**Kick-off: underground mining loader**

Hard-rock mines need a loader that digs blasted rock at the face, carries it through the drives and tips it into trucks or ore passes. The mines we talk to drive their tunnels 5 m wide and 5 m high. They want to use the same machine with a driver aboard and, in closed-off areas, without one.

**Work**
- Payload 17.2 t of broken ore, about 2.5 t/m³ loose.
- Breakout force at the lip at least 250 kN.
- Tips over a truck side 2.0 m high. Loading bays are 7 m high.
- Full lift, loaded, within 10 s.
- 30 km/h on the level; climbs a 1 in 7 ramp loaded.
- Ten hours' work at half power on one fill or charge.

**Size, with the bucket carried**
- At most 3.6 m wide, 3.2 m high and 12.5 m long.
- Outer turning radius at most 8.5 m.
- Empty mass at most 52 t, for the mines' hoists and transporters.

**Ground and surroundings**
- All four wheels must stay on the floor with one wheel 250 mm higher than its neighbour.
- The mines stock 29.5-29 smooth tyres (1,930 mm across, 760 mm wide), and the loader runs on these.
- Water, grit, falling rock and scraping walls are normal. The drives are ventilated.

**People**
- Roll-over protection for the driver to ISO 3471, and a second way out.
- The machine stops and holds itself if power or oil pressure fails.
- Fitters work on top, and need edge protection there.
- Covers lifted for daily engine checks weigh at most 35 kg each.

**Making**
We build 120 a year. We are heavy plate fabricators with our own machine shop. There will be no press or forging dies for this model, and large weldments can't be held to fine tolerances as welded.

# The design

**What the load asks of the machine**

17.2 t at 2.5 t/m³ is 6.9 m³. The worst cases are full breakout at one corner of the lip, the load lifted at full reach, and the loaded climb. Loaded, the machine weighs 46.5 + 17.2 = 63.7 t, or 625 kN.

**Turning in a 5 m drive**

A rigid frame with steered wheels loses at once. A tyre turned 35° reaches 865 mm inward from its centre. With wheels 1,095 mm off the middle, that leaves about 460 mm between them, and the boom's frame is 1,060 mm wide. So the machine bends in the middle, with the hinge halfway along a 3,750 mm wheelbase. At 42.5° the axles' middles run on a radius of 1,875/tan 21.25° = 4.82 m, and the bucket's outer corner on 7.3 m.

Two steering cylinders of 125 mm bore give 134 kNm at full lock and 177 kNm straight, at 20 MPa. Twisting all the tyres on the spot takes at most about 625 kN × 0.6 × 0.21 m = 79 kNm.

The two hinge bearings stand 1,300 mm apart. When prying lifts the rear wheels, the rear half, an estimated 25 t centred 2.4 m behind the hinge, bends it with about 590 kNm. That puts about 450 kN across each bearing, besides 245 kN of weight along the pins. They are sealed spherical bearings of 120 mm bore, which forgive small errors between the frames. A stepped pin clamps each inner ring, so that the bearing turns on its sphere and not on the pin.

**Power within 52 t**

Half power for ten hours is 155 kW × 10 h = 1,550 kWh. At 150 Wh/kg a battery for that weighs about 10 t, which breaks the mass limit. A 310 kW diesel burns about 39 l/h at half load, and the tank holds 570 l.

The engine sits behind the rear axle's centre and balances the bucket. I estimate 27 t on the rear axle when empty. The carried load hangs 1.96 m ahead of the front axle and takes off 17.2 × 1.96/3.75 = 9 t.

A lock-up converter, a four-speed gearbox (5.8:1 in first) and 24:1 axles drive all four wheels. First gear gives 172 kNm at the wheels at rated power, or 178 kN at the ground. The ramp needs 88 kN and rolling about 19 kN.

**Digging with one cylinder**

A tilt cylinder that pulls the bucket back directly would work on its rod side: 935 kN at 35 MPa from a 220/120 cylinder. Through a rocker it pushes with the full bore, 1,330 kN. With the bucket flat, the link then carries 1,330 × 785/665 = 1,570 kN on a 430 mm lever. That is 675 kNm, or 277 kN at the lip, 2.44 m from the pin.

The link bar is 90 × 130 mm and sees 134 MPa. Its bushes see 1,570 kN/(120 × 123 mm) = 106 MPa, too much for bronze, so they are hardened steel. The bucket's pins share the pull and the lip's load at about 47 MPa and run in bronze.

The rod reaches the end of its stroke with the boom down and the bucket rolled back. No lever can then roll a raised bucket over its spill plate towards the cabin.

**Lifting it**

Two 180 mm cylinders push under the boom arms. With the boom level, load, bucket and linkage need about 850 kNm (bucket 6.7 t and linkage 4.8 t, estimated). The cylinders give 1,272 kN × 0.887 m = 1,130 kNm at 25 MPa. At the top the lever shrinks to 438 mm. There they give 780 kNm at 35 MPa against about 650 kNm needed.

The lift takes 61 l of oil. One 140 cm³ pump at 2,100 rpm would need 12.5 s. So the steering pump passes on what steering leaves, and the 450 l/min main valve sets the time at a little over 8 s.

A corner breakout twists the boom with 277 kN × 1.6 m = 443 kNm. A tube of 355.6 × 60 mm through both 90 mm arms ties them against it. I estimate 140 MPa beside its welds, still to be measured, so collars stiffen the arms there and the weld toes are ground. How long these welds and the link's last under repeated digging is still to be worked out.

**Keeping four wheels down**

The rear axle rocks ±8° on two bronze bushes. Over the 2,190 mm track that is 305 mm from wheel to wheel. Letting the frames twist at the hinge would do the same, but would add a second movement where hoses and shafts cross.

**Where the driver sits**

On the 2,150 mm deck, a cabin 1,640 mm high inside would reach 3.8 m. It stands instead on the left, between the wheels and partly over the rear one, with its roof at 2,885 mm. Its foot box reaches through the frame's left rail to give leg room. The inner window pushes out as the second exit. The deck rails turn on hinges above the deck and reach 3.31 m when raised, so they fold flat for driving and latch in both positions. The hood's rail needs no hinge under it, so it stands fixed and ends at 3,150 mm; the driver looks astern between its tubes.

**A bucket that wears in pieces**

The bucket is 3.2 m wide, and so clears the floor for tyres that measure 2.95 m outside. Shell and floor strips are 450 HB wear plate, welded with preheat. Nine lip pieces and twelve heel shrouds are sand-cast steel: they need thick noses that plate can't give, and patterns suit this volume. They have 2° of draft from a flat parting face.

**Plate, then one machining pass**

Frames, boom and covers are S355, cut, bent and welded. Pivot bosses are turned with 1 mm left in the bore and 3 mm on each end. They are bored and faced in line through the finished weldment, so weld distortion doesn't reach the pins. Pins are 42CrMo4, induction hardened and ground. Axles, engine, gearbox, cylinders, pumps and valves are bought.

**Hoses, assembly and service**

Lines follow the rails and cross the hinge close to its axis, where they bend least. The rear axle goes in, then the front frame is pinned on. Gearbox and engine drop in from above, then come lift and tilt cylinders, boom, rocker, bucket, deck, cabin, wheels and the hood's rail. A pump greases the frames' pivots; boom, rocker and bucket pins are greased by hand. Lock bars and a boom prop ride on the oil tank for repairs.

**Check against the brief**

The model still lacks the top gear set for a loaded tyre, the stronger roll-over posts, roof beams and joints, the loose rails, and the shorter left deck rail with its gate that are called for below.

- Payload: lift met on the figures above. The bucket holds about 6.8 of the 6.9 m³ needed up to a line from spill plate to lip, but its sides are cut back behind that line. The heap that must make up the rest, and tipping stability at full lock, have to be calculated, then tested.
- Breakout: to be tested. The cylinder gives 277 kN, less about 25 kN for the bucket's own weight. That leaves 252 kN, only 2 kN to spare on an estimated weight. Pin friction isn't counted and can take more; the link's lever on the bucket must then grow. Breakout is measured with the bucket's pin propped from the floor; the rear wheels, 5.40 m behind the pin, then lift only at 265 kN × 5.40/2.44 = 586 kN. With neither prop nor heel on the floor, they would lift at 265 kN × 3.75/4.09 = 243 kN.
- Tipping: met. The lip clears 2.34 m, against 2.0 m, with the floor 40° down. A rolled-back bucket passes 5.9 m on its way up, which suits the 7 m bays but not a 5 m drive.
- Lift time: met by flow, about 8.3 s against 10 s, at full engine speed without steering; to be timed.
- Speed and ramp: ramp met, 178 kN against 107 kN. Fourth gear gives 30.7 km/h on the unloaded tyre's radius, but a loaded tyre's is smaller, so the top ratio must be set by that.
- Ten hours: met, about 14 h.
- Size: met, 3.2 m wide (limit 3.6), 3.15 m high (3.2), 11.1 m long (12.5).
- Turning: met, 7.3 m (8.5).
- Mass: met, 46.5 t (52).
- Uneven floor: met, 305 mm against 250.
- Tyres: met on size; their load rating at speed, with about 23 t on each front one, is to be confirmed.
- Surroundings: hinge, axle and linkage pivots are sealed. Against scraping walls, the rear frame's side panels are 12 mm thick and the cabin's walls 8 mm. Before release, the cabin's roof must be calculated and tested against falling rock to ISO 3449, and the mines asked if their air suits a 310 kW diesel.
- Roll-over: missed, and the weakest point. ISO 3471 asks 379 kN from the side. The posts alone would sway at about 110 kN, so the welded 8 mm walls must carry the rest. Before release, posts, roof beams and their joints must become at least 379/110 = 3.45 times as strong in sway, so that the frame holds without the walls; this may cost room and view in the cabin. How floor, sill and roof take the bending of such posts has to be worked out, and where the inner ones go, which now stand less than 10 mm from the cabin's mounts. The stronger frame is then to be tested.
- Second way out: met, through a 700 × 470 mm window.
- Stopping: springs apply the brakes when power or brake pressure fails. That the springs hold the ramp's 88 kN needs a sum, then a test.
- Driverless work: scanners, position sensors and a radio link are fitted; to be tested.
- Edge protection: met along the sides of the engine deck with the rails raised, 1.1 m above it, and on the hood, where fitters would otherwise stand 2.15 m up with no guard: a rail 1 m high is bolted round its sides and back. Missed on the gearbox cover and the front mudguards, which have none. Before release, loose rails must guard these too, set in sockets for the work and taken off for driving, since 1 m rails would fold into the cabin and the boom. How they stand clear of the boom, the cabin and the escape window has to be worked out. The way on and off the deck is too narrow with the rails raised: the ladder comes up beside the left rail, which leaves only 0.27 m to the hood's rail. Before release, the left rail must end 0.5 m sooner, which widens the gap to 0.74 m, and a self-closing gate on the hood's rail must shut it.
- Covers: met, 31 kg against 35 for the heaviest over the engine. The gearbox cover weighs about 85 kg and needs a hoist, but comes off only for repairs.

design.py (build123d, millimetres) builds the pieces and their assembly, and ends with product, the parts list, where each made piece names the folder of its shop programs. Its other words: bodies: what moves as one, the first standing still; joins: how the copies of a body hold; joints: a tree, each at 0 in the pose drawn; stops: copies that meet at the end of a range; loops: pins that close a linkage; couples: gears, screws, belts and cables; followers: pushed along until they touch; rolls: how it runs on the floor; cables: drawn only; order: each copy with the way it comes from, and how far; show: about six seconds of the product at work; along: threaded on before the wire is fixed; digs: goes into the ground; yearly: how many are made in a year; spec: the ratings, loads, sizes and flows of such a product; drives: what moves each axis; tools: tool points with their payload. Part 1 of 7:

FILE: design.py
"""Underground loader, 17 t: articulated frame, Z-bar boom, spade bucket, side cabin and rear diesel.

The rear frame lies along +x with the steering hinge at the origin; the cabin is on the left, at -y.
Front pieces are sized with the machine straight, bucket pieces with the bucket flat and its pin at the origin.
In outlines, a third number rounds that corner; in bent sections it is the inside radius.
"""

import math
from functools import cache

from build123d import *


# ---- Pose and ranges
STEER, STEER_LOCK = 15, 42.5
CURL, DUMP = 45, 40
BOOM_DOWN, BOOM_HIGH, BOOM_UP = 4, 55, 75
BUCKET_SWING = CURL + DUMP + BOOM_UP
ROCK = 8
CABLE_BEND = 3.3  # in diameters

# ---- Fits and fasteners
PLAY, JIG_PLAY, TIGHT, BEARING_TIGHT, ROOT_GAP, LEAD_IN = 0.1, 0.2, 0.09, 0.03, 3, 1
SEAM = 0.1  # bosses are welded into cut holes that are dressed to them at fit-up; the joints are drawn line to line
LINE_STOCK, FACE_STOCK = 1, 3  # left in the bores and on the ends of bosses and hubs, until they are bored and faced in line through the weldment
# Every bolt goes in with thread locker; pins, axles and shaft flanges take grade 10.9.
CLEAR = {4: 4.5, 6: 6.6, 8: 9, 10: 11, 12: 13.5, 14: 15.5, 16: 17.5, 20: 22, 24: 26, 30: 33, 36: 39}
PITCH = {4: 0.7, 6: 1, 8: 1.25, 10: 1.5, 12: 1.75, 14: 2, 16: 2, 20: 2.5, 24: 3, 30: 3.5}
FINE_PITCH = {16: 1.5, 24: 1.5, 27: 2, 36: 3}  # grease nipples, level senders, reducing bushes, cabin bolts
HEX = {4: (7, 2.8), 6: (10, 4), 8: (13, 5.3), 10: (16, 6.4), 12: (18, 7.5), 14: (21, 8.8), 16: (24, 10), 20: (30, 12.5), 24: (36, 15), 30: (46, 18.7),
    36: (55, 22.5)}

# ---- Wheels and axles
AXLE_X, AXLE_Z, WHEEL_Y = 1875, 965, 1095
TYRE_R, TYRE_W = AXLE_Z, 760
RIM_D, RIM_W, RIM_FLANGE = 737, 635, 89  # five-piece rim 25.00/3.5 x 29
STUDS, STUD_CIRCLE, HUB_FACE, RIM_DISC, HUB_D = 24, 536, 1220, 25, 456
AXLE_TUBE_D, AXLE_BOWL_D, BRAKE_D, PINION_REACH = 300, 570, 580, 560
HUB_BEARING, HUB_BEARING_AT = (180, 280, 64), (915, 1110)  # 32036
BEVEL_RATIO, HUB_RATIO, FIRST_GEAR = 4, 6, 5.8
TRUNNION_D, TRUNNION_SEAT, SUPPORT_AT, SUPPORT_T, SUPPORT_TOP, SUPPORT_HALF = 260, 290, 380, 100, 1200, 280
THRUST_WEB_T, THRUST_WEB_Y, THRUST_WEB_Z, THRUST_FACE_W = 50, 175, 800, 120
THRUST_WASHER, TRUNNION_PLAY, TRUNNION_SEAL_W, NIPPLE_PASS = (380, 10), 0.5, 12, 40
AXLE_PAD_Z, AXLE_PAD_T = 1120, 60
PAD_Y, PAD_TAIL, SEAT_RIB_X, SEAT_RIB_T, DIAPHRAGM_Z = 650, -880, -1380, 50, 820  # the pads run on as flanges, over a rib each and a diaphragm

# ---- Linkage pins as (x, z)
BOOM_PIVOT, BUCKET_PIVOT = (-1100, 2250), (-3520, 490)
LIFT_BASE, LIFT_EYE = (-650, 600), (-2200, 1500)
TILT_BASE, ROCKER_PIVOT, ROCKER_HEAD, ROCKER_FOOT = (-1150, 1740), (-2690, 1285), (-3030, 2020), (-2380, 590)
LINK_ARM, LINK_ANGLE = 430, 63  # from the bucket pin to the link pin, over the floor

# ---- Pins, bosses and bushes
ROCKER_PIN, MAIN_PIN, CYLINDER_PIN, STEER_PIN, BUSH_WALL = 160, 120, 100, 70, 10
ROCKER_BORE, MAIN_BORE, CYLINDER_BORE, STEER_BORE = ROCKER_PIN + JIG_PLAY, MAIN_PIN + JIG_PLAY, CYLINDER_PIN + JIG_PLAY, STEER_PIN
ROCKER_SEAT, MAIN_SEAT = ROCKER_PIN + 2 * BUSH_WALL, MAIN_PIN + 2 * BUSH_WALL
PIN_NOSE, NIPPLE, NIPPLE_WAY, GREASE_HOLE = (2, 4), 16, 24, 8  # lead-in across and along; thread, room round it, hole across the pin
GREASE_REACH, REDUCER, REDUCER_L = 190, 27, 20  # a grease way that must be longer is drilled wider, and takes its nipple in a reducing bush
MAIN_BOSS, TOWER_BOSS, INNER_BOSS = (220, 80), (250, 240), (220, 115)  # outside diameter, length
CYLINDER_BOSS, HEAD_BOSS, LINK_BOSS, ROCKER_BOSS = (190, 125), (190, 72), (220, 72), (280, 125)
BOOM_HUB, ROCKER_HUB, LINK_EYE = (240, 169), (280, 560), (230, 139)
MAIN_FLANGE, CYLINDER_FLANGE, STEER_FLANGE = (205, 15, 170), (175, 12, 145), (135, 10, 105)  # diameter, thickness, bolt circle
CAP_D, CAP_T, CAP_CIRCLE, CAP_RIM, CAP_BOLTS = 250, 20, 80, 205, 6
PIN_GUARD, PLUG_T = (273, 25, 80), 20  # outside, wall, length
END_PLAY = 0.5
SEAL_W, SEAL_ROOM, SEAL_TIGHT, SEAL_LIP, GREASE_GROOVE = 7, 8, 0.2, 0.3, (6, 2)  # a lip seal lies in each end of a hub
# Bushes: outside, length, bore. Pressing closes the bore by about 0.1, which leaves 0.2 of play.
MAIN_BUSH, LINK_BUSH = (MAIN_SEAT + TIGHT, BOOM_HUB[1] - 2 * SEAL_ROOM, MAIN_BORE), (MAIN_SEAT + TIGHT, LINK_EYE[1] - 2 * SEAL_ROOM, MAIN_BORE)
ROCKER_BUSH, TRUNNION_BUSH = (ROCKER_SEAT + TIGHT, 120, ROCKER_BORE), (TRUNNION_SEAT + TIGHT, SUPPORT_T - TRUNNION_SEAL_W - 1, TRUNNION_D + TRUNNION_PLAY)
MAIN_GROOVES, LINK_GROOVES = [MAIN_BUSH[1] / 2 + z for z in (-32, 0, 32)], [LINK_BUSH[1] / 2]
ROCKER_GROOVES, TRUNNION_GROOVES = [ROCKER_BUSH[1] / 2], [SUPPORT_T / 2]

# ---- Cylinders: bore, outside, rod, pin, eye diameter, base eye width, rod eye width, neck, barrel end
LIFT = (180, 212, 110, CYLINDER_PIN, 180, 169, 89, 100, 1515)
TILT = (220, 258, 120, CYLINDER_PIN, 190, 169, 139, 105, 850)  # its short stroke limits the roll-back of the raised bucket
STEERING = (125, 150, 70, STEER_PIN, 130, 79, 79, 108, 928)
LIFT_CLOSED, TILT_CLOSED, STEERING_CLOSED = 1700, 1355, 1025  # between the eyes

# ---- Bucket
BUCKET_Y, SIDE_T, SHELL_T, STRIP_T, DOUBLER_T = 1520, 25, 16, 40, 15
FLOOR_V, LIP_BACK, LIP_T, HEEL_U, HEEL_V, BACK_ANGLE = -250, -1620, 50, -200, 230, 128
HEEL_R, SOLE_V = HEEL_V - FLOOR_V, FLOOR_V - STRIP_T
BACK_RUN, SPILL_FOOT, SPILL_H, BEAM, BOX_WALL = 490, (-725, 1220), 285, 120, 10
SPADE_U, SPADE_ANGLE, SEGMENT_PITCH, SEGMENT_GAP, SEGMENT_NOSE, SEGMENT_LEG, SEGMENT_SOLE = -2270, 8, 345, 8, 170, 120, 45
SEGMENT_RISE, CORNER_Y, WEAR_BAR_W = 85, 1600, 150
STRIP_W, STRIP_PITCH, STRIP_START, STRIP_WRAP, EDGE_STRIP_W, EDGE_STRIP_WRAP = 200, 335, -1440, 75, 170, 95
SHROUD_L, SHROUD_W, SHROUD_SOLE, SHROUD_LEG, SHROUD_U, SHROUD_TURNS = 235, 250, 55, 115, (-1320, -1020, -720, -420), (7, 36)
POCKET_Y, POCKET_T, LUG_T, POCKET_U, POCKET_RUN, POCKET_R, LUG_TAIL = 430, 20, 50, -470, 370, 300, -850
INNER_LUG_Y, LINK_LUG_Y = 200, 70
LUG_TUBE, LUG_TUBE_AT = (220, 25), (-265, 365)  # it ties the link lugs to the four lugs of the boom
BACKING, BACKING_Y = (190, 80), 640  # a bar in the corner of pocket roof and shell spreads the pull of the lugs' tips: along the roof, along the shell
SIDE_MOUTH = ((-985, 1365, 30), (-1190, 440, 900), (-1696, 18, 400), (-1990, -200))
SIDE_TOP = ((-690, 1380, 30), (-835, 1520, 30))
DOUBLER_EDGE = ((-150, -130), (-1330, -130, 40), (-1440, -35, 30), (-1060, 270, 800), (-800, 1250))
SIDE_HOLES, DRAIN_HOLE, PIN_RING, DRIFT_HOLE = ((-810, 195), (-725, 360)), (-1380, -55), 280, 90
CUTTER = ((-1960, -200), (-1660, -225), (-1630, -45), (-1715, -15))
GUARD_BASE, GUARD_TOP, GUARD_H, GUARD_T = 580, 330, 105, 100
BEAM_GAP = 390  # the rocker's head lies between the two top beams, under the guard that bridges them

# ---- Boom, rocker and link
ARM_Y, ARM_T, CROSS_TUBE, CROSS_TUBE_AT = 345, 90, (355.6, 60), (-2052, 525)  # the torque tube passes through both arms
TUBE_PROUD = 15  # a tube that passes through a plate is welded on both faces, and stands out so far
COLLAR_D, COLLAR_T = 440, 40  # on the inner face of each arm, round the torque tube; the toes of their welds are ground
ARM = ((-925, 2445, 170), (-1700, 2340, 1500), (-2420, 2130, 900), (-3000, 1620, 500), (-2905, 1000, 500), (-3330, 700, 600), (-3700, 660, 170), (-3700, 305, 170),
       (-2820, 380, 2000), (-1825, 280, 225), (-1825, 690, 225), (-2340, 1000, 300), (-2340, 1650, 180), (-1400, 2040, 1200), (-925, 2075, 170))
ROD_LUG, ROD_LUG_T = ((90, -110, 100), (130, 290, 40), (-400, 290, 40), (-400, 40, 40), (-130, -110, 100)), 40
CURL_STOP = ((0, PLAY, 15), (90, PLAY, 15), (260, 170, 0), (-170, 170, 0))  # along the bucket's back from the pocket, off it, radius
ARM_SOLE, DUMP_STOP = ARM[7:9], (440, 520)  # the arm's lower edge, and where along it the tipped bucket strikes
CHEEK_Y, CHEEK_T, CHEEK_R, CHEEK_BELLY, LINK_T, LINK_H = 70, 70, (120, 260, 135), (45, 25), 90, 130  # the belly lies off the pivot, so far and at this angle
HOOP_X, HOOP_Y, HOOP_Z, HOOP_T, HOOP_LAMPS_Y = (-1750, -1590), 550, (2170, 2560), 15, (-390, -130, 130, 390)

# ---- Front frame
FRAME_Z, FRAME_T, OUTER_Y, INNER_T, INNER_Y, BACK_X, BACK_T, TOWER_Z, BELLY_T = 450, 50, 480, 60, 145, -480, 40, 2330, 30
OUTER_PLATE = ((-1430, FRAME_Z, 40), (-520, FRAME_Z), (-520, TOWER_Z), (-790, TOWER_Z), (-920, 2470, 60), (-1330, 2370, 200), (-1560, 2060, 100), (-2230, 2020, 100),
    (-2230, 1180), (-1430, 1180, 120))
INNER_PLATE = ((-1250, 480), (-520, 480), (-520, TOWER_Z), (-790, TOWER_Z), (-1000, 2430, 100), (-1270, 2390, 150), (-1530, 2080, 150), (-1500, 1740, 200),
    (-1250, 1300, 300))
FRONT_GUARD, GUARD_Y, FLAP_Y, MUD_T, RUBBER_T = ((-820, 600), (-820, 1150, 100), (-870, 1480, 100), (-1090, 1780, 100), (-1590, 2050, 100), (-2230, 2050)), 1220, (1130,
    1400), 12, 12
SHELF_X, SHELF_T, SHELF_LAMP_Y, SCANNER_AT = (-780, -420), 20, -300, (-560, 340)
STAND_H = 170  # the front scanner looks over the lamp hoop
ACCUMULATOR_AT, ACCUMULATOR_HOSE = (-670, 1500), (-670, 1170)

# ---- Steering hinge
HINGE_Z, TONGUE_T, TONGUE_R, FORK_T, FORK_R, FORK_GAP, FORK_END = (600, 1900), 80, 200, 50, 170, 170, 520
HINGE_BEARING, HINGE_SEAT, HINGE_CAP_T, HINGE_CAP_CIRCLE = (120, 180, 85, 70), (280, 100), 12, 230  # GE 120: bore, outside, inner and outer ring widths
HINGE_HEAD, HINGE_PLAY, HINGE_DRAW, HINGE_KEEPER_T, HINGE_END = 140, 0.02, 2, 30, 75  # pins are g6, bosses H6; the keeper draws the pin across a gap; bolt circle
RELIEF = (0.5, 3, 2, 0.8)  # for the wheel, under the pin's shoulder: depth, width, ramp, radius
STEER_Z, STEER_BASE, STEER_EYE, STEER_LUG_T, STEER_STOP, STEER_STOP_Y, LUG_ROOT_Y = 870, (1250, 400), (-100, 430), 30, (100, 80), 420, 150
LOCK_X, LOCK_Y, LOCK_PIN, LOCK_HOLE = (-360, 300), 400, (60, 120), 61  # for repairs, two bars pin the frames straight, one over and one under lug and fork plate
LOCK_BAR, LOCK_END, LOCK_LUG_W, LINCH_D = (140, 20), 100, 160, 11

# ---- Rear frame
RAIL_Y, RAIL_T, RAIL_X, RAIL_TOP, NOTCH_W, NOTCH_Z = 510, 40, 330, 2050, 550, 1240
BODY_Y, PANEL_T, SKIRT_Z, PAN_Z, TAIL_DECK_Z, TAIL_DECK_T, HOUSING_END, CORNER_X, TAIL_X, TAIL_Y = 1400, 12, 690, 560, 1080, 15, 3700, 4610, 5600, 1000
ARCH = ((2912, PAN_Z), (2912, 1250, 100), (2845, 1580, 100), (2585, 1965, 100), (2060, 2180, 100), (1705, 2180, 100), (1290, 2050, 100), (1050, 1765))
FASCIA = ((1098, 1822), (1290, 2050, 112), (1705, 2180, 112), (2060, 2180, 112), (2575, 1969), (2485, 1925), (2045, 2105, 100), (1720, 2105, 100), (1335, 1985, 100),
    (1155, 1772))
FASCIA_BOLTS = ((1185, 1865), (1385, 2040), (1630, 2118), (1890, 2143), (2145, 2105), (2415, 1995))
PANEL = ((-1100, 2040), (-1230, 2040, 30), (-BODY_Y, 1840, 30), (-BODY_Y, SKIRT_Z + 20, 30), (-1250, PAN_Z))
PANEL_FRONT, PAN_END = (2467, 2467, 2687, ARCH[0][0], ARCH[0][0]), 4380
GRILLE, GRILLE_T, GRILLE_ROWS = (2950, 3540, 1140, 1765), 10, 16
FLAP_HATCH, SERVICE_DOOR, STEP_POCKET, HATCH_T = (3050, 3450, 1025, 1125), (2990, 3500, 745, 1000), (3925, 4290, 745, 895), 8
GRILLE_HINGES_Z, GRILLE_LATCH, SWITCH_WINDOW, SWITCH_PLATE, SWITCH_HOLE = (1260, 1690), (GRILLE[0] + 18, 1590), 80, (110, 4), 22.3
BUMPER_T, BAND_Z, BAND_X, BAND_T = 25, (935, 1065), 3640, 20
DECK_Z, DECK_T, COVER_T, DECK_Y, BAR, BAR_Y, BAR_X = 2150, 10, 6, 800, 100, 880, (1620, 2600, 3480, 4340)
HOOD_Y, HOOD_T, HOOD_R, BAND_START, HOOD_X, HOOD_BACK = 850, 12, 110, 4400, 4850, ((5570, 1660), (5290, 2150))
HOOD_RAIL_X, HOOD_RAIL_Y, HOOD_POST_Y, HOOD_RAIL_H = (4480, 5240), 670, 450, 1000
CLEAT_L, CLEAT_Z, CLEAT_HOLES = 600, 40, ((-250, 40), (0, 40), (250, 40))
BATTERY_COVER, BATTERY_X, BATTERY_T = ((-610, 1410), (-1200, 1410, 15), (-1370, 1240, 15), (-1370, TAIL_DECK_Z + TAIL_DECK_T)), (3760, 4520), 6
LADDER_X, LADDER_Y, LADDER_Z, TUBE = 4290, -1160, (1915, 1600), (33.7, 3.2)
DECK_RAIL_X, DECK_RAIL_Y, DECK_RAIL_Z, DECK_RAIL_H = (1850, 4330), 840, (2240, 2290), 1000
RAIL_SHAFT_D, RAIL_PIVOT, QUADRANT, QUADRANT_T, RAIL_LATCH_R, RAIL_LATCH_STROKE = 40, 20, (30, 80), 20, 50, 22  # a quadrant's hub radius and reach
RAIL_BRACKET_T, RAIL_SHOULDER, RAIL_HOLE = 20, 25, 20
LAMP_GUARD_X, LAMP_GUARD_Y, LAMP_GUARD_Z = (4900, 5520), 1020, (1320, 1560, 1685)
FUEL_TANK, OIL_TANK, TANK_T, PUMP_PAD_T = (2930, 3690, 1370, 720, 1680), (340, 800, 1380, 950, 2040), 8, 15  # x0, x1, outer y, z0, z1
# Ports in the right rail as (x, z): the pumps' suction; return of main and steering valve; of fan, brakes, both pump cases and fuel; fuel out
SUCTION_PORTS, LARGE_PORTS, SMALL_PORTS = ((600, 1520), (600, 1660)), ((720, 1800), (420, 1260)), ((600, 1800), (370, 1420), (600, 1900), (720, 1900), (3120, 1450))
FUEL_PORT, SUCTION_BORE, LARGE_BORE, SMALL_BORE = (3200, 800), 76, 42, 20
TANK_COVER, TANK_RIM, TANK_FLANGE_T, TANK_GASKET_T, GASKET_SQUEEZE, TANK_COVER_T = (720, 280), 40, 20, 3, 0.5, 10  # each tank's clean-out opening
SIGHT_GLASS_Z, SIGHT_GLASS_PORTS, SENDER_THREAD, SENDER_L = 1905, (-70, 70), 24, 900  # the oil's lowest mark lies over the pumps
PROP_L, PROP_W, PROP_H, PROP_T = 1000, 170, 125, 10  # for repairs, it lies over a lift cylinder's rod and holds the boom up
EYE_T, EYE_R, EYE_HOLE, EYE_H, EYE_FOOT, EYES_X = 40, 85, 64, 150, 170, (-1990, 3040)  # for 35 t shackles, on the outer plates and the rails

# ---- Cabin
CAB_Z, CAB_FLOOR_T, CAB_TOP, ROOF_T, WALL_T, CAB_INNER_Y, CAB_SHELF_Z = 1190, 30, 2830, 20, 8, -575, 2120
CAB_WALL = ((90, -300), (330, -1370, 20), (400, -1450, 20), (1165, -1450, 20), (1585, -1340))
CAB_BACK = ((770, CAB_Z), (895, 1545, 20), (1150, 2060, 20), (1570, 2345, 20), (1570, CAB_TOP))
CAB_PANELS = (((525, 2300, 50), (1075, 2320, 50), (1075, 2720, 50), (525, 2720, 50)), ((580, 1765, 40), (905, 1785, 40), (1085, 2130, 60), (1085, 2215, 40),
    (580, 2195, 40)))
DOOR = ((330, 1230, 30), (890, 1230, 30), (1075, 1930, 150), (1075, 2790, 60), (250, 2790, 60), (250, 2150, 30), (330, 2050, 30))  # along the front wall, height
DOOR_WAY = ((360, 1260, 30), (865, 1260, 30), (1045, 1935, 150), (1045, 2760, 60), (280, 2760, 60), (280, 2165, 30), (360, 2065, 30))
DOOR_WINDOW, DOOR_T, DOOR_GAP, DOOR_AXIS, DOOR_HINGES_Z, DOOR_SWING, DOOR_HANDLE = (340, 985, 2215, 2745), 10, 4, (228, 30), (2230, 2620), 65, (800, 1440)
DOOR_SEAL, DOOR_BOLTS, CAM_RAMP = (6, 20, 6), ((455, 2150), (845, 2150), (960, 2150)), 3  # the seal lies from and to so far round the doorway, and is so high
SLOT_WINDOW, BACK_WINDOW, INNER_WINDOW, GLASS_T = (140, 300, 2370, 2770), (620, 1230, 2440, 2750), (405, 1105, 2305, 2775), 8
CHAMFER_FOOT, CLADDING_T, CLADDING_FOOT, CLADDING_END = (2040, 2340), 6, (1850, 1660), 1150
ROOF, ROOF_CAP_H, ROOF_CAP_T = ((50, -285), (285, -1370), (390, -1462), (1170, -1462), (1600, -1350), (1600, -285)), 35, 4
PLUNGER_D, PLUNGER_DROP, PLUNGER_STROKE = 12, 92, 4  # the shut door presses its switch in so far
POST, POST_WALL, POSTS_X, SHELF_POSTS_X, SHELF_POST_Y = (100, 50), 8, (470, 700), (340, 1170), -353  # the roll-over frame
FOOT_BOX, SILL, SILL_T, SEAT_TURN = (160, 470, -320, 1490), (280, 1250, -550, -330), 30, 15  # x0, x1, far end, top; x0, x1, y0, y1
SHIN_ROOM = (-430, 1725)  # from this y, the foot box's roof rises to this height on the inner wall
BASE, BASE_Z, BASE_T, BASE_LIP = (330, 800, -1370), (500, 890), 15, (15, 40)
LOW_MOUNTS, HIGH_MOUNTS = ((430, -1280), (690, -1280)), ((400, -445), (1150, -445))  # under the floor and under the sill
# Mounts: outside, height, spigot, spacer tube, bolt, washer. A second rubber above the plate takes the rebound
ENGINE_MOUNT, CABIN_MOUNT, REBOUND_H, REBOUND_SQUEEZE = (110, 50, 50, 32, 20, 8), (120, 40, 90, 70, 36, 15), 25, 3
STEP_Y, STEP_Z, STEP_REACH, STEP_T = (-1215, -800), (520, 865), 130, 10

# ---- Power train
CRANK_Z, UPPER_Z, FLYWHEEL_X, CONVERTER_X, GEARBOX_X, CARDAN_X, YOKE_L = 1100, 1480, 3250, 2850, (600, 980, 1280), 300, 90
SHAFT_FLANGE, SHAFT_TUBE = (180, 16, 150), 100  # ISO 12667 with four M14; the cross teeth that carry the torque are not drawn
ENGINE_FEET, GEARBOX_FEET, FOOT_Y, FOOT_T, BRACKET_T = ((3480, 4400), 1000), ((750, 1130), 1330), 420, 30, 40
PUMP_FLANGE = (152.4, 24, 228.6)  # SAE D four-bolt: pilot, thickness, bolt circle
PUMP_AT, RADIATOR_X, RADIATOR_Y, RADIATOR_H, PLENUM, FAN_Z = ((-270, 1700), (270, 1700)), (4900, 5100), 740, 940, 100, 1560
GEAR_PUMP_Z, GEAR_PUMP_FLANGE = 1720, (101.6, 14, 146)  # SAE B two-bolt: pilot, thickness, bolt centres
SLIP_YOKE, SLIP_GAP, SPLINE_D, UPPER_SPLINE, REAR_SPLINE = 110, 15, 70, 150, 40
BOARD, BOARD_T, BOARD_HOLE, BOARD_HOLES, BOARD_MIDDLE_X, STANDOFF = (180, 110), 2.4, 4.3, (168, 98), -12, 12
CABINET, GLANDS_X, GROMMET_HOLE, GROMMET_SQUEEZE = (3020, 3620, 1150, 1600, 150), range(-240, 241, 60), 44, 0.6
DECK_LEADS, TAIL_LAMP_LEAD, SHELF_LEADS, FLOOR_LEADS, FLOOR_HOLE = ((880, 240), (1380, -180)), (5420, 1600), ((-700, 340), (-590, SHELF_LAMP_Y)), (700, -800), 70
BAFFLE_X, BAFFLE_LEADS = RADIATOR_X[0] + 2, ((790, 1420), (-790, TAIL_LAMP_LEAD[1]), (-800, 1260), (800, 1260))


# ======== Sketches, planes and features

HERE, FLIP = Location(), Rot(180, 0, 0)


def side(y):
    """The upright plane along the machine at y: x to the tail, y up, z to the left."""
    return Plane((0, y, 0), (1, 0, 0), (0, -1, 0)).location


def cross(x):
    """The upright plane across the machine at x: x to the right, y up, z to the tail."""
    return Plane((x, 0, 0), (0, 1, 0), (1, 0, 0)).location


def level(z):
    return Pos(0, 0, z)


def pair(y, thickness):
    """Left and right place of a plate whose inner face stands y from the middle."""
    return [side(-y), side(y + thickness)]


def outward(at, y):
    """Left and right place on the pin at (x, z), y from the middle, each facing away from it."""
    return [side(-y) * Pos(*at), side(y) * Pos(*at) * FLIP]


def facet(plane, path, k):
    """The outer skin of leg k of a bent section: x along the leg, y along the bends, z out of the plate."""
    way = (Vector(path[k + 1][:2]) - Vector(path[k][:2])).normalized()
    return plane * Plane(path[k][:2], way, way.cross(Vector(0, 0, 1))).location


def toward(a, b):
    return Pos(*a) * Rot(0, 0, math.degrees(math.atan2(b[1] - a[1], b[0] - a[0])))


def polar(at, reach, angle):
    return at[0] + reach * math.cos(math.radians(angle)), at[1] + reach * math.sin(math.radians(angle))


def circle_of(count, d, start=45):
    return [polar((0, 0), d / 2, start + 360 * k / count) for k in range(count)]


def grid(xs, ys):
    return [(x, y) for x in xs for y in ys]


def corners_of(box, margin):
    return grid((box[0] + margin, box[1] - margin), (box[2] + margin, box[3] - margin))


def spots(place, points, z=0):
    return [place * Pos(*p, z) for p in points]


def rounding(before, corner, after, radius):
    """Start, middle and end of the arc that rounds a corner."""
    a, b = (before - corner).normalized(), (after - corner).normalized()
    half = math.radians(a.get_angle(b)) / 2
    return corner + a * (radius / math.tan(half)), corner + (a + b).normalized() * (radius / math.sin(half) - radius), corner + b * (radius / math.tan(half))


def joined(arcs, closed):
    edges = [Edge.make_three_point_arc(*arc) for arc in arcs if len(arc) == 3]
    return Wire(edges + [Edge.make_line(a[-1], b[0]) for a, b in zip(arcs, arcs[1:] + arcs[:closed]) if (a[-1] - b[0]).length > 1e-5])


def outline(*corners):
    points = [Vector(c[:2]) for c in corners]
    face = Face(joined([rounding(points[k - 1], p, points[(k + 1) % len(points)], c[2]) if c[2:] and c[2] else (p,)
        for k, (c, p) in enumerate(zip(corners, points))], True))
    return face if face.normal_at().Z > 0 else -face


def mirrored(*corners):
    """An outline that is symmetric about its x axis, from the corners on one side."""
    return outline(*corners, *((c[0], -c[1], *c[2:]) for c in corners[::-1]))


def window(x0, x1, y0, y1, r=0, grow=0):
    return outline(*((x, y, r) for x, y in ((x0 - grow, y0 - grow), (x1 + grow, y0 - grow), (x1 + grow, y1 + grow), (x0 - grow, y1 + grow))))


def disc(d, at=(0, 0)):
    return Face(Wire.make_circle(d / 2, Plane((*at, 0))))


def discs(d, points):
    return [disc(d, p) for p in points]


def lever(*eyes):
    """The outline round a row of (x, y, radius) eyes, taken anticlockwise."""
    normals = [math.degrees(math.atan2(b[1] - a[1], b[0] - a[0]) - math.acos((a[2] - b[2]) / math.dist(a[:2], b[:2]))) for a, b in zip(eyes, eyes[1:] + eyes[:1])]
    turns = [(normals[k - 1], (normals[k] - normals[k - 1]) % 360) for k in range(len(eyes))]
    face = Face(joined([tuple(Vector(polar(e, e[2], start + sweep * u)) for u in (0, 0.5, 1)) for e, (start, sweep) in zip(eyes, turns)], True))
    return face if face.normal_at().Z > 0 else -face


def pad(plane, height, *shapes):
    extrude([plane * s for s in shapes], height)


def cut(plane, depth, *shapes):
    extrude([plane * s for s in shapes], depth, mode=Mode.SUBTRACT)


def drill(places, d, depth, start=0):
    """Holes under bolts at these places, from start to depth below their heads."""
    extrude([p * level(-start) * disc(d) for p in places], start - depth, mode=Mode.SUBTRACT)


def block(x0, x1, y0, y1, z0, z1, r=0, mode=Mode.ADD):
    extrude(level(z0) * window(x0, x1, y0, y1, r), z1 - z0, mode=mode)


def spin(plane, *corners, mode=Mode.ADD):
    """A (radius, height) outline turned about the plane's z."""
    revolve(plane * Rot(90, 0, 0) * outline(*corners), Axis(Plane(plane).origin, Plane(plane).z_dir), mode=mode)


def fold(plane, path, t, spans, low=None, high=None):
    """Bent plate: its section runs along path, t thick to the left of it. spans: from and to along the bends, for all corners or for each.
    low, high: further corners of a leg's two free edges, as (along the leg, along the bends)."""
    points, ends = [Vector(c[:2]) for c in path], []
    spans = spans if isinstance(spans, list) else [spans] * len(path)
    for k, corner in enumerate(points):
        if k in (0, len(points) - 1):
            ends.append((corner, corner))
            continue
        before, after = (corner - points[k - 1]).normalized(), (points[k + 1] - corner).normalized()
        skin = rounding(points[k - 1], corner, points[k + 1], path[k][2] + t * (before.cross(after).Z > 0))
        back = tuple(p + Vector(0, 0, t).cross(way) for p, way in zip(skin, (before, (before + after).normalized(), after)))
        extrude(plane * level(spans[k][0]) * Face(joined([skin, back[::-1]], True)), spans[k][1] - spans[k][0], dir=Plane(plane).z_dir, clean=False)
        ends.append((skin[0], skin[2]))
    for k in range(len(points) - 1):
        a, b = (ends[k][1] - points[k]).length, (ends[k + 1][0] - points[k]).length
        pad(facet(plane, path, k), -t, outline((a, spans[k][0]), *(low or {}).get(k, ()), (b, spans[k + 1][0]), (b, spans[k + 1][1]), *(high or {}).get(k, ())[::-1],
            (a, spans[k][1])))


def wrapped(path, t):
    """The section of a second plate that lies on the outer skin of a first, t thick."""
    return [(*c[:2], c[2] + t) if c[2:] else c for c in path[::-1]]


def plate(t, shape, *openings):
    with BuildPart() as part:
        extrude(shape, t)
        if openings:
            extrude(list(openings), t, mode=Mode.SUBTRACT)
    return part.part


def bent(plane, path, t, spans, **edges):
    with BuildPart() as part:
        fold(plane, path, t, spans, **edges)
    return part.part


def sleeve_section(outside, bore, length, c=LEAD_IN):
    r, q = outside / 2, bore / 2
    return (q + c, 0), (r - c, 0), (r, c), (r, length - c), (r - c, length), (q + c, length), (q, length - c), (q, c)


def sleeve(outside, length, bore, bolts=(), d=0, depth=0):
    """A boss, hub or bush with lead-ins, and tapped holes in its far face."""
    with BuildPart() as part:
        spin(HERE, *sleeve_section(outside, bore, length))
        if bolts:
            drill(spots(level(length), bolts), d, depth)
    return part.part


def box_tube(size, wall, length, height=None):
    box = -size / 2, size / 2, -(height or size) / 2, (height or size) / 2
    return plate(length, window(*box, 2 * wall), window(*box, wall, -wall))


def round_tube(d, wall, length):
    return plate(length, disc(d), disc(d - 2 * wall))


def bent_tube(points, radius, d, wall):
    points = [Vector(p) for p in points]
    path = joined([(points[0],), *(rounding(*points[k - 1:k + 2], radius) for k in range(1, len(points) - 1)), (points[-1],)], False)
    with BuildPart() as part:
        sweep(Plane(points[0], z_dir=points[1] - points[0]) * (disc(d) - disc(d - 2 * wall)), path)
    return part.part


# ======== Places that follow from the sizes

FRONT = Rot(0, 0, STEER)
BUCKET = FRONT * Pos(BUCKET_PIVOT[0], 0, BUCKET_PIVOT[1]) * Rot(0, CURL, 0)
LINK_LUG = polar((0, 0), LINK_ARM, LINK_ANGLE)
LINK_PIVOT = polar(BUCKET_PIVOT, LINK_ARM, LINK_ANGLE - CURL)
LINK_L = math.dist(LINK_PIVOT, ROCKER_FOOT)
LINK = FRONT * side(0) * toward(LINK_PIVOT, ROCKER_FOOT)
SHELL_Y, SPADE_SLOPE = BUCKET_Y - SIDE_T, math.tan(math.radians(SPADE_ANGLE))


def heel(wrap, run=0, radius=HEEL_R):
    """The point that lies run past the place where the heel has turned by wrap."""
    return polar(polar((HEEL_U, HEEL_V), radius, wrap - 90), run, wrap)


def heel_corner(wrap, radius=HEEL_R):
    return heel(0, radius * math.tan(math.radians(wrap / 2)), radius)


def heading(a, b):
    return math.degrees(math.atan2(b[1] - a[1], b[0] - a[0]))


def lifted(at, about, angle):
    return polar(about, math.dist(at, about), heading(about, at) - angle)


def tilt_stroke(boom, bucket):
    """How far the tilt rod runs out from its drawn place, for these turns of the boom on the frame and the bucket on the boom."""
    link_pin = lifted(LINK_PIVOT, BUCKET_PIVOT, bucket)
    leg, reach = math.dist(ROCKER_PIVOT, ROCKER_FOOT), math.dist(ROCKER_PIVOT, link_pin)
    foot = heading(ROCKER_PIVOT, link_pin) + math.degrees(math.acos((leg ** 2 + reach ** 2 - LINK_L ** 2) / (2 * leg * reach)))
    head = lifted(lifted(ROCKER_HEAD, ROCKER_PIVOT, heading(ROCKER_PIVOT, ROCKER_FOOT) - foot), BOOM_PIVOT, boom)
    return round(math.dist(head, TILT_BASE) - math.dist(ROCKER_HEAD, TILT_BASE), 2)


def spade(y):
    """Where the lip's edge lies at y."""
    return SPADE_U + max(abs(y) - SEGMENT_PITCH / 2, 0) * SPADE_SLOPE


SPILL_TOP = polar(SPILL_FOOT, SPILL_H, 90 + CURL)
SHELL = ((LIP_BACK, FLOOR_V), (*heel_corner(BACK_ANGLE), HEEL_R - SHELL_T), (*heel(BACK_ANGLE, BACK_RUN), 100), (*SPILL_FOOT, 100), SPILL_TOP)
POCKET_END = heel(BACK_ANGLE, POCKET_RUN, HEEL_R - SHELL_T)
POCKET_KNEE = (POCKET_U, POCKET_END[1] - (POCKET_END[0] - POCKET_U) * math.tan(math.radians(BACK_ANGLE - 90)))
POCKET = ((POCKET_U, FLOOR_V + SHELL_T), (*POCKET_KNEE, POCKET_R), POCKET_END)
BEAM_L = SHELL_Y - BEAM_GAP / 2
BACKING_AT = Pos(POCKET_END[0], 0, POCKET_END[1]) * Rot(0, 90 - BACK_ANGLE, 0) * level(POCKET_T) * Rot(0, 0, 180)
LUG_TUBE_L = 2 * (POCKET_Y + LUG_T + TUBE_PROUD)
BEAMS = [p * toward(SPILL_TOP, SPILL_FOOT) * Pos(BEAM / 2, BEAM / 2) for p in pair(BEAM_GAP / 2, BEAM_L)]
HEEL_SHROUDS = [Pos(u, 0, SOLE_V) for u in SHROUD_U] + [Pos(HEEL_U, 0, HEEL_V) * Rot(0, -a, 0) * level(SOLE_V - HEEL_V) for a in SHROUD_TURNS]

FRAME_Y, RAIL_OUT, HUB_Y = OUTER_Y + FRAME_T, RAIL_Y + RAIL_T, ARM_Y - BOOM_HUB[1] / 2
BOSS_IN, BOSS_OUT = HUB_Y - END_PLAY, HUB_Y + BOOM_HUB[1] + END_PLAY
ROCKER_BOSS_Y, CROSS_TUBE_L = ROCKER_HUB[1] / 2 + END_PLAY, 2 * (ARM_Y + TUBE_PROUD) + ARM_T
BOOM_PIN_L, ROCKER_SHAFT_L = BOSS_OUT + TOWER_BOSS[1] - BOSS_IN + INNER_BOSS[1], 2 * (ROCKER_BOSS_Y + ROCKER_BOSS[1])
BOOM_BUSH_AT = BOSS_OUT + TOWER_BOSS[1] - ARM_Y
MAIN_PIN_L, BASE_PIN_L = FORK_GAP + 2 * MAIN_BOSS[1], BOSS_OUT - BOSS_IN + 2 * CYLINDER_BOSS[1]
ROD_PIN_L, LINK_PIN_L, STEER_PIN_L = ARM_T + 2 * ROD_LUG_T, 2 * (CHEEK_Y + LINK_BOSS[1]), STEERING[5] + 2 * (END_PLAY + STEER_LUG_T)
MAIN_BOLTS, CYLINDER_BOLTS, STEER_BOLTS = circle_of(4, MAIN_FLANGE[2]), circle_of(4, CYLINDER_FLANGE[2]), circle_of(4, STEER_FLANGE[2])
CAP_HOLES, HINGE_CAP_HOLES, SHAFT_BOLTS = circle_of(CAP_BOLTS, CAP_CIRCLE, 0), circle_of(6, HINGE_CAP_CIRCLE, 0), circle_of(4, SHAFT_FLANGE[2])
CAP_RIM_HOLES = circle_of(CAP_BOLTS, CAP_RIM, 30)
HINGE_SEAT_CLAMPS, THRUST_WEB_CLAMPS = circle_of(3, HINGE_CAP_CIRCLE, 30), grid((RAIL_Y - 170, RAIL_Y - 80), (-120, 120))  # holes for the machining fixtures
MAIN_END, CYLINDER_END, STEER_END = (12, circle_of(2, 70, 0)), (12, circle_of(2, 60, 0)), (10, circle_of(2, 45, 0))  # the keeper's bolts in the pin
HUB_NIPPLE = Pos(-ROCKER_HUB[0] / 2, 0, ROCKER_HUB[1] / 2) * Rot(0, -90, 0)
STEER_LUGS_Z = (STEER_Z - STEER_PIN_L / 2, STEER_Z + STEER_PIN_L / 2 - STEER_LUG_T)
FORKS_Z = [z for mid in HINGE_Z for z in (mid - FORK_GAP / 2 - 15 - FORK_T, mid + FORK_GAP / 2 + 15)]
HINGE_SPACER, HINGE_SHOULDER = (138, (FORK_GAP - HINGE_BEARING[2]) / 2, MAIN_BORE), HINGE_BEARING[1] - 16
HINGE_PIN_L, HINGE_HEAD_L, HINGE_BOLTS = MAIN_PIN_L - HINGE_DRAW, (MAIN_PIN_L - HINGE_BEARING[2]) / 2, circle_of(4, HINGE_END, 0)
HINGE_FIT = (HINGE_BEARING[1] - BEARING_TIGHT, HINGE_BEARING[3])
STEER_STOP_L = -FORK_R - BACK_X
STOP_Z = AXLE_Z + AXLE_TUBE_D / 2 / math.cos(math.radians(ROCK)) + RAIL_OUT * math.tan(math.radians(ROCK))
TAIL_TOP = TAIL_DECK_Z + TAIL_DECK_T

FRONT_AXLE, REAR_AXLE = FRONT * Pos(-AXLE_X, 0, AXLE_Z) * Rot(0, 0, 180), Pos(AXLE_X, 0, AXLE_Z)
WHEELS = [frame * p for frame, x in ((FRONT, -AXLE_X), (HERE, AXLE_X)) for p in outward((x, AXLE_Z), 0)]
STUD_HOLES = circle_of(STUDS, STUD_CIRCLE, 0)
AXLE_BOLTS = grid((-250, -170, 170, 250), (595,))
SUPPORT_BOLTS, SUPPORT_CLAMPS, SUPPORTS_X = (-235, -160, 160, 235), grid((-200, 200), (90,)), (AXLE_X - SUPPORT_AT - SUPPORT_T, AXLE_X + SUPPORT_AT)
THRUST_WEBS_X = (SUPPORTS_X[0] - PLAY + FACE_STOCK, SUPPORTS_X[1] + SUPPORT_T + PLAY - FACE_STOCK)
STEER_ENDS = [((STEER_BASE[0], s * STEER_BASE[1]), tuple((FRONT * Pos(STEER_EYE[0], s * STEER_EYE[1])).position)[:2]) for s in (-1, 1)]
CARDAN_ENDS = ((CARDAN_X, 0), polar((0, 0), -CARDAN_X, STEER))
CARDAN = level(AXLE_Z) * toward(*CARDAN_ENDS)
CARDAN_L, FRONT_SHAFT_L = math.dist(*CARDAN_ENDS), AXLE_X - PINION_REACH - CARDAN_X - YOKE_L
MOUNTS = [Pos(x, y, z - ENGINE_MOUNT[1]) * Rot(0, 0, 0 if y > 0 else 180) for xs, z in (GEARBOX_FEET, ENGINE_FEET) for x, y in grid(xs, (-FOOT_Y, FOOT_Y))]
ENGINE_STACK, CABIN_STACK = ENGINE_MOUNT[1] + FOOT_T + REBOUND_H, CABIN_MOUNT[1] + CAB_FLOOR_T + REBOUND_H
CAB_MOUNTS = spots(level(CAB_Z - CAB_FLOOR_T - CABIN_MOUNT[1]), LOW_MOUNTS) + spots(level(RAIL_TOP), HIGH_MOUNTS)
UPPER_SHAFT_L, REAR_SHAFT_L, LOCK_L = CONVERTER_X - GEARBOX_X[2] - 80, AXLE_X - PINION_REACH - GEARBOX_X[1] - 40, LOCK_X[1] - LOCK_X[0]
CONVERTER_BOLTS = spots(cross(FLYWHEEL_X - 20) * Pos(0, CRANK_Z) * FLIP, circle_of(12, 530.2, 15))  # SAE 1: twelve M10
PUMPS = [cross(CONVERTER_X) * Pos(*p) * FLIP for p in PUMP_AT]
PUMP_BOLTS = [b for p in PUMPS for b in spots(p, circle_of(4, PUMP_FLANGE[2]), PUMP_FLANGE[1])]
GEAR_PUMP = cross(CONVERTER_X) * Pos(0, GEAR_PUMP_Z) * FLIP * Rot(0, 0, 90)
GEAR_PUMP_BOLTS = spots(GEAR_PUMP, circle_of(2, GEAR_PUMP_FLANGE[2], 0), GEAR_PUMP_FLANGE[1])
FLANGES = [cross(GEARBOX_X[2] + 40) * Pos(0, UPPER_Z), cross(CONVERTER_X - 40) * Pos(0, UPPER_Z) * FLIP, cross(GEARBOX_X[1] + 40) * Pos(0, AXLE_Z),
    cross(AXLE_X - PINION_REACH) * Pos(0, AXLE_Z) * FLIP,
           cross(CARDAN_X + YOKE_L) * Pos(0, AXLE_Z) * FLIP, FRONT * cross(-CARDAN_X - YOKE_L) * Pos(0, AXLE_Z), FRONT * cross(PINION_REACH - AXLE_X) * Pos(0, AXLE_Z)]
FLANGE_BOLTS = [spots(f, SHAFT_BOLTS, SHAFT_FLANGE[1]) for f in FLANGES]
CARRIER = cross(BACK_X) * Pos(0, AXLE_Z)
CARRIER_BOLTS = grid((-100, 100), (-100, 100))

CAB_FRONT, CAB_CHAMFER = (facet(HERE, CAB_WALL, k) for k in (0, 3))
CAB_FLOOR = ((CAB_WALL[0][0] + (CAB_WALL[0][1] - CAB_INNER_Y) * (CAB_WALL[1][0] - CAB_WALL[0][0]) / (CAB_WALL[0][1] - CAB_WALL[1][1]), CAB_INNER_Y), *CAB_WALL[1:3],
    (CAB_BACK[0][0] + 10, CAB_WALL[2][1]))


def front_wall_run(y):
    """How far along the cabin's front wall its inner face reaches y."""
    slant = math.radians(heading(CAB_WALL[0], CAB_WALL[1]))
    return (y - CAB_WALL[0][1] - WALL_T * math.cos(slant)) / math.sin(slant)


DOOR_AT = CAB_FRONT * level(DOOR_GAP)
DOOR_FACE = DOOR_AT * level(DOOR_T)
DOOR_HINGES = [CAB_FRONT * Pos(DOOR_AXIS[0], z, DOOR_AXIS[1]) * Rot(-90, 0, 0) for z in DOOR_HINGES_Z]
LATCH, LATCH_DEPTH, CAM_T = DOOR_FACE * Pos(*DOOR_HANDLE), DOOR_T + DOOR_GAP + WALL_T, 6
LATCH_CAM = LATCH * level(-LATCH_DEPTH) * FLIP
SKIRT_BOLTS = [b for k, run in ((0, (70, 240, 410, 580, 750)), (1, (55,)), (2, (50, 155, 260))) for b in spots(facet(HERE, CAB_FLOOR, k),
    grid(run, (CAB_Z - CAB_FLOOR_T / 2,)),
    RUBBER_T)]
FLAP_BOLTS = [facet(side(0), FRONT_GUARD, k) * Pos(s, (FLAP_Y[0] + GUARD_Y) / 2, RUBBER_T) for k, s in ((0, 60), (0, 400), (2, 180), (3, 280), (4, 150), (4, 560))]
GRILLE_BOLTS, FLAP_HATCH_BOLTS, SERVICE_BOLTS = corners_of(GRILLE, 18), grid((FLAP_HATCH[0] + 25, FLAP_HATCH[1] - 25),
    (sum(FLAP_HATCH[2:]) / 2,)), corners_of(SERVICE_DOOR, 20)
BASE_HATCH = (BASE[0] + 50, BASE[0] + 270, 590, 820)
HINGE_LEAF_BOLTS = grid((52,), (-28, 28))
GRILLE_HINGE_BOLTS = [(GRILLE[1] + x, z + dz) for z in GRILLE_HINGES_Z for x, dz in HINGE_LEAF_BOLTS]
STEP_BOLTS = spots(cross(BASE[0] - STEP_T) * FLIP, grid((STEP_Y[0] + 40, STEP_Y[1] - 40), (-700, -610)))
BASE_BOLTS = spots(side(BASE[2]), grid((650, 720), (680,)))
RIM_BOLTS = (spots(side(BASE[2] - BASE_LIP[1]), grid((400, 540, 680), (BASE_Z[1] + BASE_T / 2,)))
    + spots(cross(BASE[0] - BASE_LIP[0]) * Rot(0, 180, 0), grid((1310,), (BASE_Z[1] + BASE_T / 2,))))
DECK_BOLTS_Y, RAIL_BOLTS_Y, SOCKET_WAY = (-450, -100, 100, 450), (-RAIL_Y - RAIL_T / 2, RAIL_Y + RAIL_T / 2), 28
TOP_BOLTS, BAR_BOLTS = grid((600, 1000), RAIL_BOLTS_Y[1:]) + grid((1400,), RAIL_BOLTS_Y), grid(BAR_X, RAIL_BOLTS_Y)
RAIL_BRACKETS_X = (DECK_RAIL_X[0] - RAIL_BRACKET_T, DECK_RAIL_X[1])

# Bought units and the points of their bolts, each on the face that carries it
BACK_FACE, BULKHEAD_FACE, LEFT_BAY = cross(BACK_X), cross(FORK_END - 30) * Rot(0, 180, 0), side(-RAIL_OUT)
MAIN_VALVE, FRONT_MODULE, GREASE_DIVIDER = BACK_FACE * Pos(0, 1450), BACK_FACE * Pos(0, 2200), BACK_FACE * Pos(0, 2050)
BLOCK_VALVES = [BULKHEAD_FACE * Pos(y, 1260) for y in (-340, 0)]
ACCUMULATORS = [p * Rot(0, 0, turn) for p, turn in zip(outward(ACCUMULATOR_AT, FRAME_Y), (0, 180))]
HOUSING_FACE = cross(HOUSING_END) * Rot(0, 180, 0)
FILTERS = spots(HOUSING_FACE, grid((1265, 1040), (1660,)))
AIR_CLEANER = LEFT_BAY * Pos(3220, 1830)
BRAKE_CHARGER, RELEASE_PUMP, BRAKE_HOSES = LEFT_BAY * Pos(3140, 760), LEFT_BAY * Pos(3450, 760), (2985, 965)
STRAINERS = [side(RAIL_OUT) * Pos(*p) * Rot(0, 180, 0) * Rot(0, 0, 90) for p in SUCTION_PORTS]
CABINET_AT = LEFT_BAY * Pos(sum(CABINET[:2]) / 2, sum(CABINET[2:4]) / 2)
BOARD_AT, REAR_MODULE = CABINET_AT * Pos(170, 0, 15 + STANDOFF), CABINET_AT * Pos(-110, 0, 15)
BOARD_SCREWS = grid((-BOARD_HOLES[0] / 2, BOARD_MIDDLE_X, BOARD_HOLES[0] / 2), (-BOARD_HOLES[1] / 2, BOARD_HOLES[1] / 2))
BATTERIES = [Pos(4110, y, TAIL_TOP) for y in (-1030, -740)]
EXHAUST, GREASE_PUMP = Pos(4120, 930, TAIL_TOP), Pos(500, 950, OIL_TANK[4] + PUMP_PAD_T)
RADIATOR, FAN = Pos(sum(RADIATOR_X) / 2, 0, TAIL_TOP), cross(RADIATOR_X[1] + PLENUM) * Pos(0, FAN_Z)
SEAT, PEDALS = Pos(580, -1040, CAB_Z) * Rot(0, 0, SEAT_TURN), Pos(sum(FOOT_BOX[:2]) / 2, -420, CAB_Z)
CONSOLE, ESCAPE = side(CAB_WALL[0][1] - WALL_T) * Pos(720, 2225), side(CAB_WALL[0][1])
AIR_CONDITIONER, DOOR_SWITCH = ESCAPE * Pos(1370, 2580) * FLIP, CAB_FRONT * Pos(900, CAB_TOP, -WALL_T - 20) * Rot(90, 0, 0)
PLUNGER_AT = Pos(0, 20, PLUNGER_DROP) * Rot(-90, 0, 0)
DOOR_PLUNGER = DOOR_SWITCH * PLUNGER_AT
SCANNERS = [FRONT * Pos(*SCANNER_AT, TOWER_Z + SHELF_T + STAND_H), Pos(5380, 945, TAIL_TOP) * Rot(0, 0, 90)]
FUSES = spots(HOUSING_FACE, ((1000, 1250), (1100, 1050), (1100, 920), (1100, 790)))
GLANDS = [CABINET_AT * Pos(x, (CABINET[2] - CABINET[3]) / 2, 70) * Rot(-90, 0, 0) for x in GLANDS_X]
FILLERS = ((3300, 950, FUEL_TANK[4]), (500, 1230, OIL_TANK[4]))
TANK_HATCHES = [Pos(sum(FUEL_TANK[:2]) / 2, 730, FUEL_TANK[4]), side(OIL_TANK[2]) * Pos(sum(OIL_TANK[:2]) / 2, 1410) * FLIP * Rot(0, 0, 90)]
TANK_BOLTS = [(k * (TANK_COVER[0] - TANK_RIM) / 7, s * (TANK_COVER[1] - TANK_RIM) / 2) for k in (-3.5, -2.5, -1.5, -0.5, 0.5, 1.5, 2.5, 3.5) for s in (-1, 1)] + grid(
    ((TANK_RIM - TANK_COVER[0]) / 2, (TANK_COVER[0] - TANK_RIM) / 2), (0,))
TANK_COVERS = [p * level(TANK_FLANGE_T + TANK_GASKET_T - GASKET_SQUEEZE) for p in TANK_HATCHES]
SIGHT_GLASS = side(OIL_TANK[2]) * Pos(sum(OIL_TANK[:2]) / 2, SIGHT_GLASS_Z) * FLIP
SENDERS = (Pos(3560, 980, FUEL_TANK[4]), Pos(400, 1110, OIL_TANK[4]))
PAN_MIDDLE = (RAIL_OUT - PANEL[-1][0] - 9) / 2
DRAINS = ((3600, PAN_MIDDLE, FUEL_TANK[3]), (570, 1230, OIL_TANK[3]))
LOCK_STOWED = cross(700) * Pos(965, OIL_TANK[4] + LOCK_X[0] - BACK_X)
LINCH = level(-FORK_T - 2 * LOCK_BAR[1] - 10) * Rot(0, 90, 0) * Rot(0, 0, 180) * level(LOCK_PIN[0] / 2 - PLAY)
PROP_STOWED, PROP_BOLTS = cross(OIL_TANK[0]) * Rot(0, 180, 0) * Pos(-950, sum(OIL_TANK[3:]) / 2) * Rot(0, 0, 90), [(x, 0) for x, _ in CLEAT_HOLES]
AERIAL = Pos(1000, 250, RAIL_TOP + DECK_T)
HORN, ALARM, BEACON = BACK_FACE * Pos(300, 1700), Pos(5470, -300, TAIL_TOP) * Rot(0, 0, 90), Pos(5100, 600, HOOD_BACK[1][1])
EXTINGUISHERS = [Pos(1290, 200, RAIL_TOP + DECK_T), Pos(4640, 1020, TAIL_TOP)]

FEET = {"valve": grid((-170, 170), (-150, 150)), "block": grid((-80, 80), (-70, 70)), "module": grid((-125, 125), (0,)), "small": grid((-35, 35), (0,)),
    "accumulator": grid((-115, 115), (-150, 150)),
        "filter": grid((-85, 85), (110,)), "cleaner": grid((-200, 200), (-190, 190)), "cabinet": grid((-325, 325), (-170, 170)), "battery": grid((-285, 285), (0,)),
        "exhaust": grid((-250, 250), (-290, 290)),
        "grease": grid((-130, 130), (0,)), "radiator": grid((-135, 135 + PLENUM), (-700, 700)), "seat": grid((-120, 120), (-130, 130)), "console": grid((-230, 230), (0,)),
        "pedals": grid((-80, 80), (-95,)), "conditioner": grid((-150, 150), (-210, 210)),
        "fuse": grid((-75, 75), (0,)), "scanner": grid((0,), (-85, 85)), "aerial": grid((-55, 55), (0,)),
        "charger": grid((-170, 170), (-70, 70)), "strainer": ((-50, 50), (50, -50)), "alarm": grid((-65, 65), (0,)), "extinguisher": grid((0,), (-280, 280))}
FOOT_PLATE = 10


def feet(kind, *places):
    return [b for p in places for b in spots(p, FEET[kind], FOOT_PLATE)]


LAMP_BOLTS = grid((-25, 25), (0,))
LAMP_PLATE_X, LAMP_PLATE_Z = HOOP_X[1] - 30, (2385, HOOP_Z[1] - HOOP_T)
HOOP_LAMPS = [cross(LAMP_PLATE_X) * Pos(y, sum(LAMP_PLATE_Z) / 2) * Rot(0, 180, 0) for y in HOOP_LAMPS_Y]
SHELF_LAMP = cross(-560) * Pos(SHELF_LAMP_Y, TOWER_Z + SHELF_T + 110) * Rot(0, 180, 0)
CAB_LAMPS = [CAB_FRONT * Pos(64, 2755) * Rot(0, 0, 90), CAB_FRONT * Pos(1030, 1305)]
CAB_LAMP_LEADS = [p * Pos(0, -32) for p in CAB_LAMPS]  # the lamps are bedded in sealant over these holes
TAIL_LAMPS = [cross(LAMP_GUARD_X[1] - 130) * Pos(s * (HOOD_Y + LAMP_GUARD_Y) / 2, LAMP_GUARD_Z[1] + 40) for s in (-1, 1)]
RED_LAMP_AT = (-35, 1490)  # on its gusset
RED_LAMPS = [cross(LAMP_GUARD_X[1] - 130) * Pos(s * ((HOOD_Y + LAMP_GUARD_Y) / 2 + RED_LAMP_AT[0]), RED_LAMP_AT[1]) for s in (-1, 1)]
TAIL_STOPS = outward((5200, 1260), HOOD_Y - HOOD_T)
CLEATS = [Pos(x, y, TAIL_TOP) * Rot(0, 0, 180 * (y > 0)) * side(0) for x, y in (*grid(((HOOD_X + HOOD_BACK[0][0]) / 2,), (HOOD_T - HOOD_Y, HOOD_Y - HOOD_T)),
    (sum(BATTERY_X) / 2, BATTERY_COVER[3][0] + BATTERY_T))]
HOOD_BOLTS, BATTERY_BOLTS = [b for p in CLEATS[:2] for b in spots(p, CLEAT_HOLES, HOOD_T)], spots(CLEATS[2], CLEAT_HOLES, BATTERY_T)
MAIN_SWITCH = side(PANEL_T - BODY_Y) * Pos(3600, 850)
HOOD_FEET = [Pos(x, s * y, HOOD_BACK[1][1]) * Rot(0, 0, turn) for x, y, turn in ((HOOD_RAIL_X[0], HOOD_RAIL_Y, 90), (HOOD_RAIL_X[1], HOOD_POST_Y, 0)) for s in (-1, 1)]
HOOD_RAIL_BOLTS = feet("small", *HOOD_FEET)  # the first four are in the hood band


# ======== Bucket: wear plate, welded with preheat

def make_bucket_shell():
    with BuildPart() as part:
        fold(side(0), SHELL, SHELL_T, (-SHELL_Y, SHELL_Y))
        cut(side(POCKET_Y + LUG_T), 2 * (POCKET_Y + LUG_T), outline((POCKET_U, FLOOR_V - 50), (900, FLOOR_V - 50), heel(BACK_ANGLE, POCKET_RUN, HEEL_R + 50),
            POCKET_KNEE))
    return part.part


def make_pocket_roof():
    return bent(side(0), POCKET, POCKET_T, (-POCKET_Y - LUG_T, POCKET_Y + LUG_T))
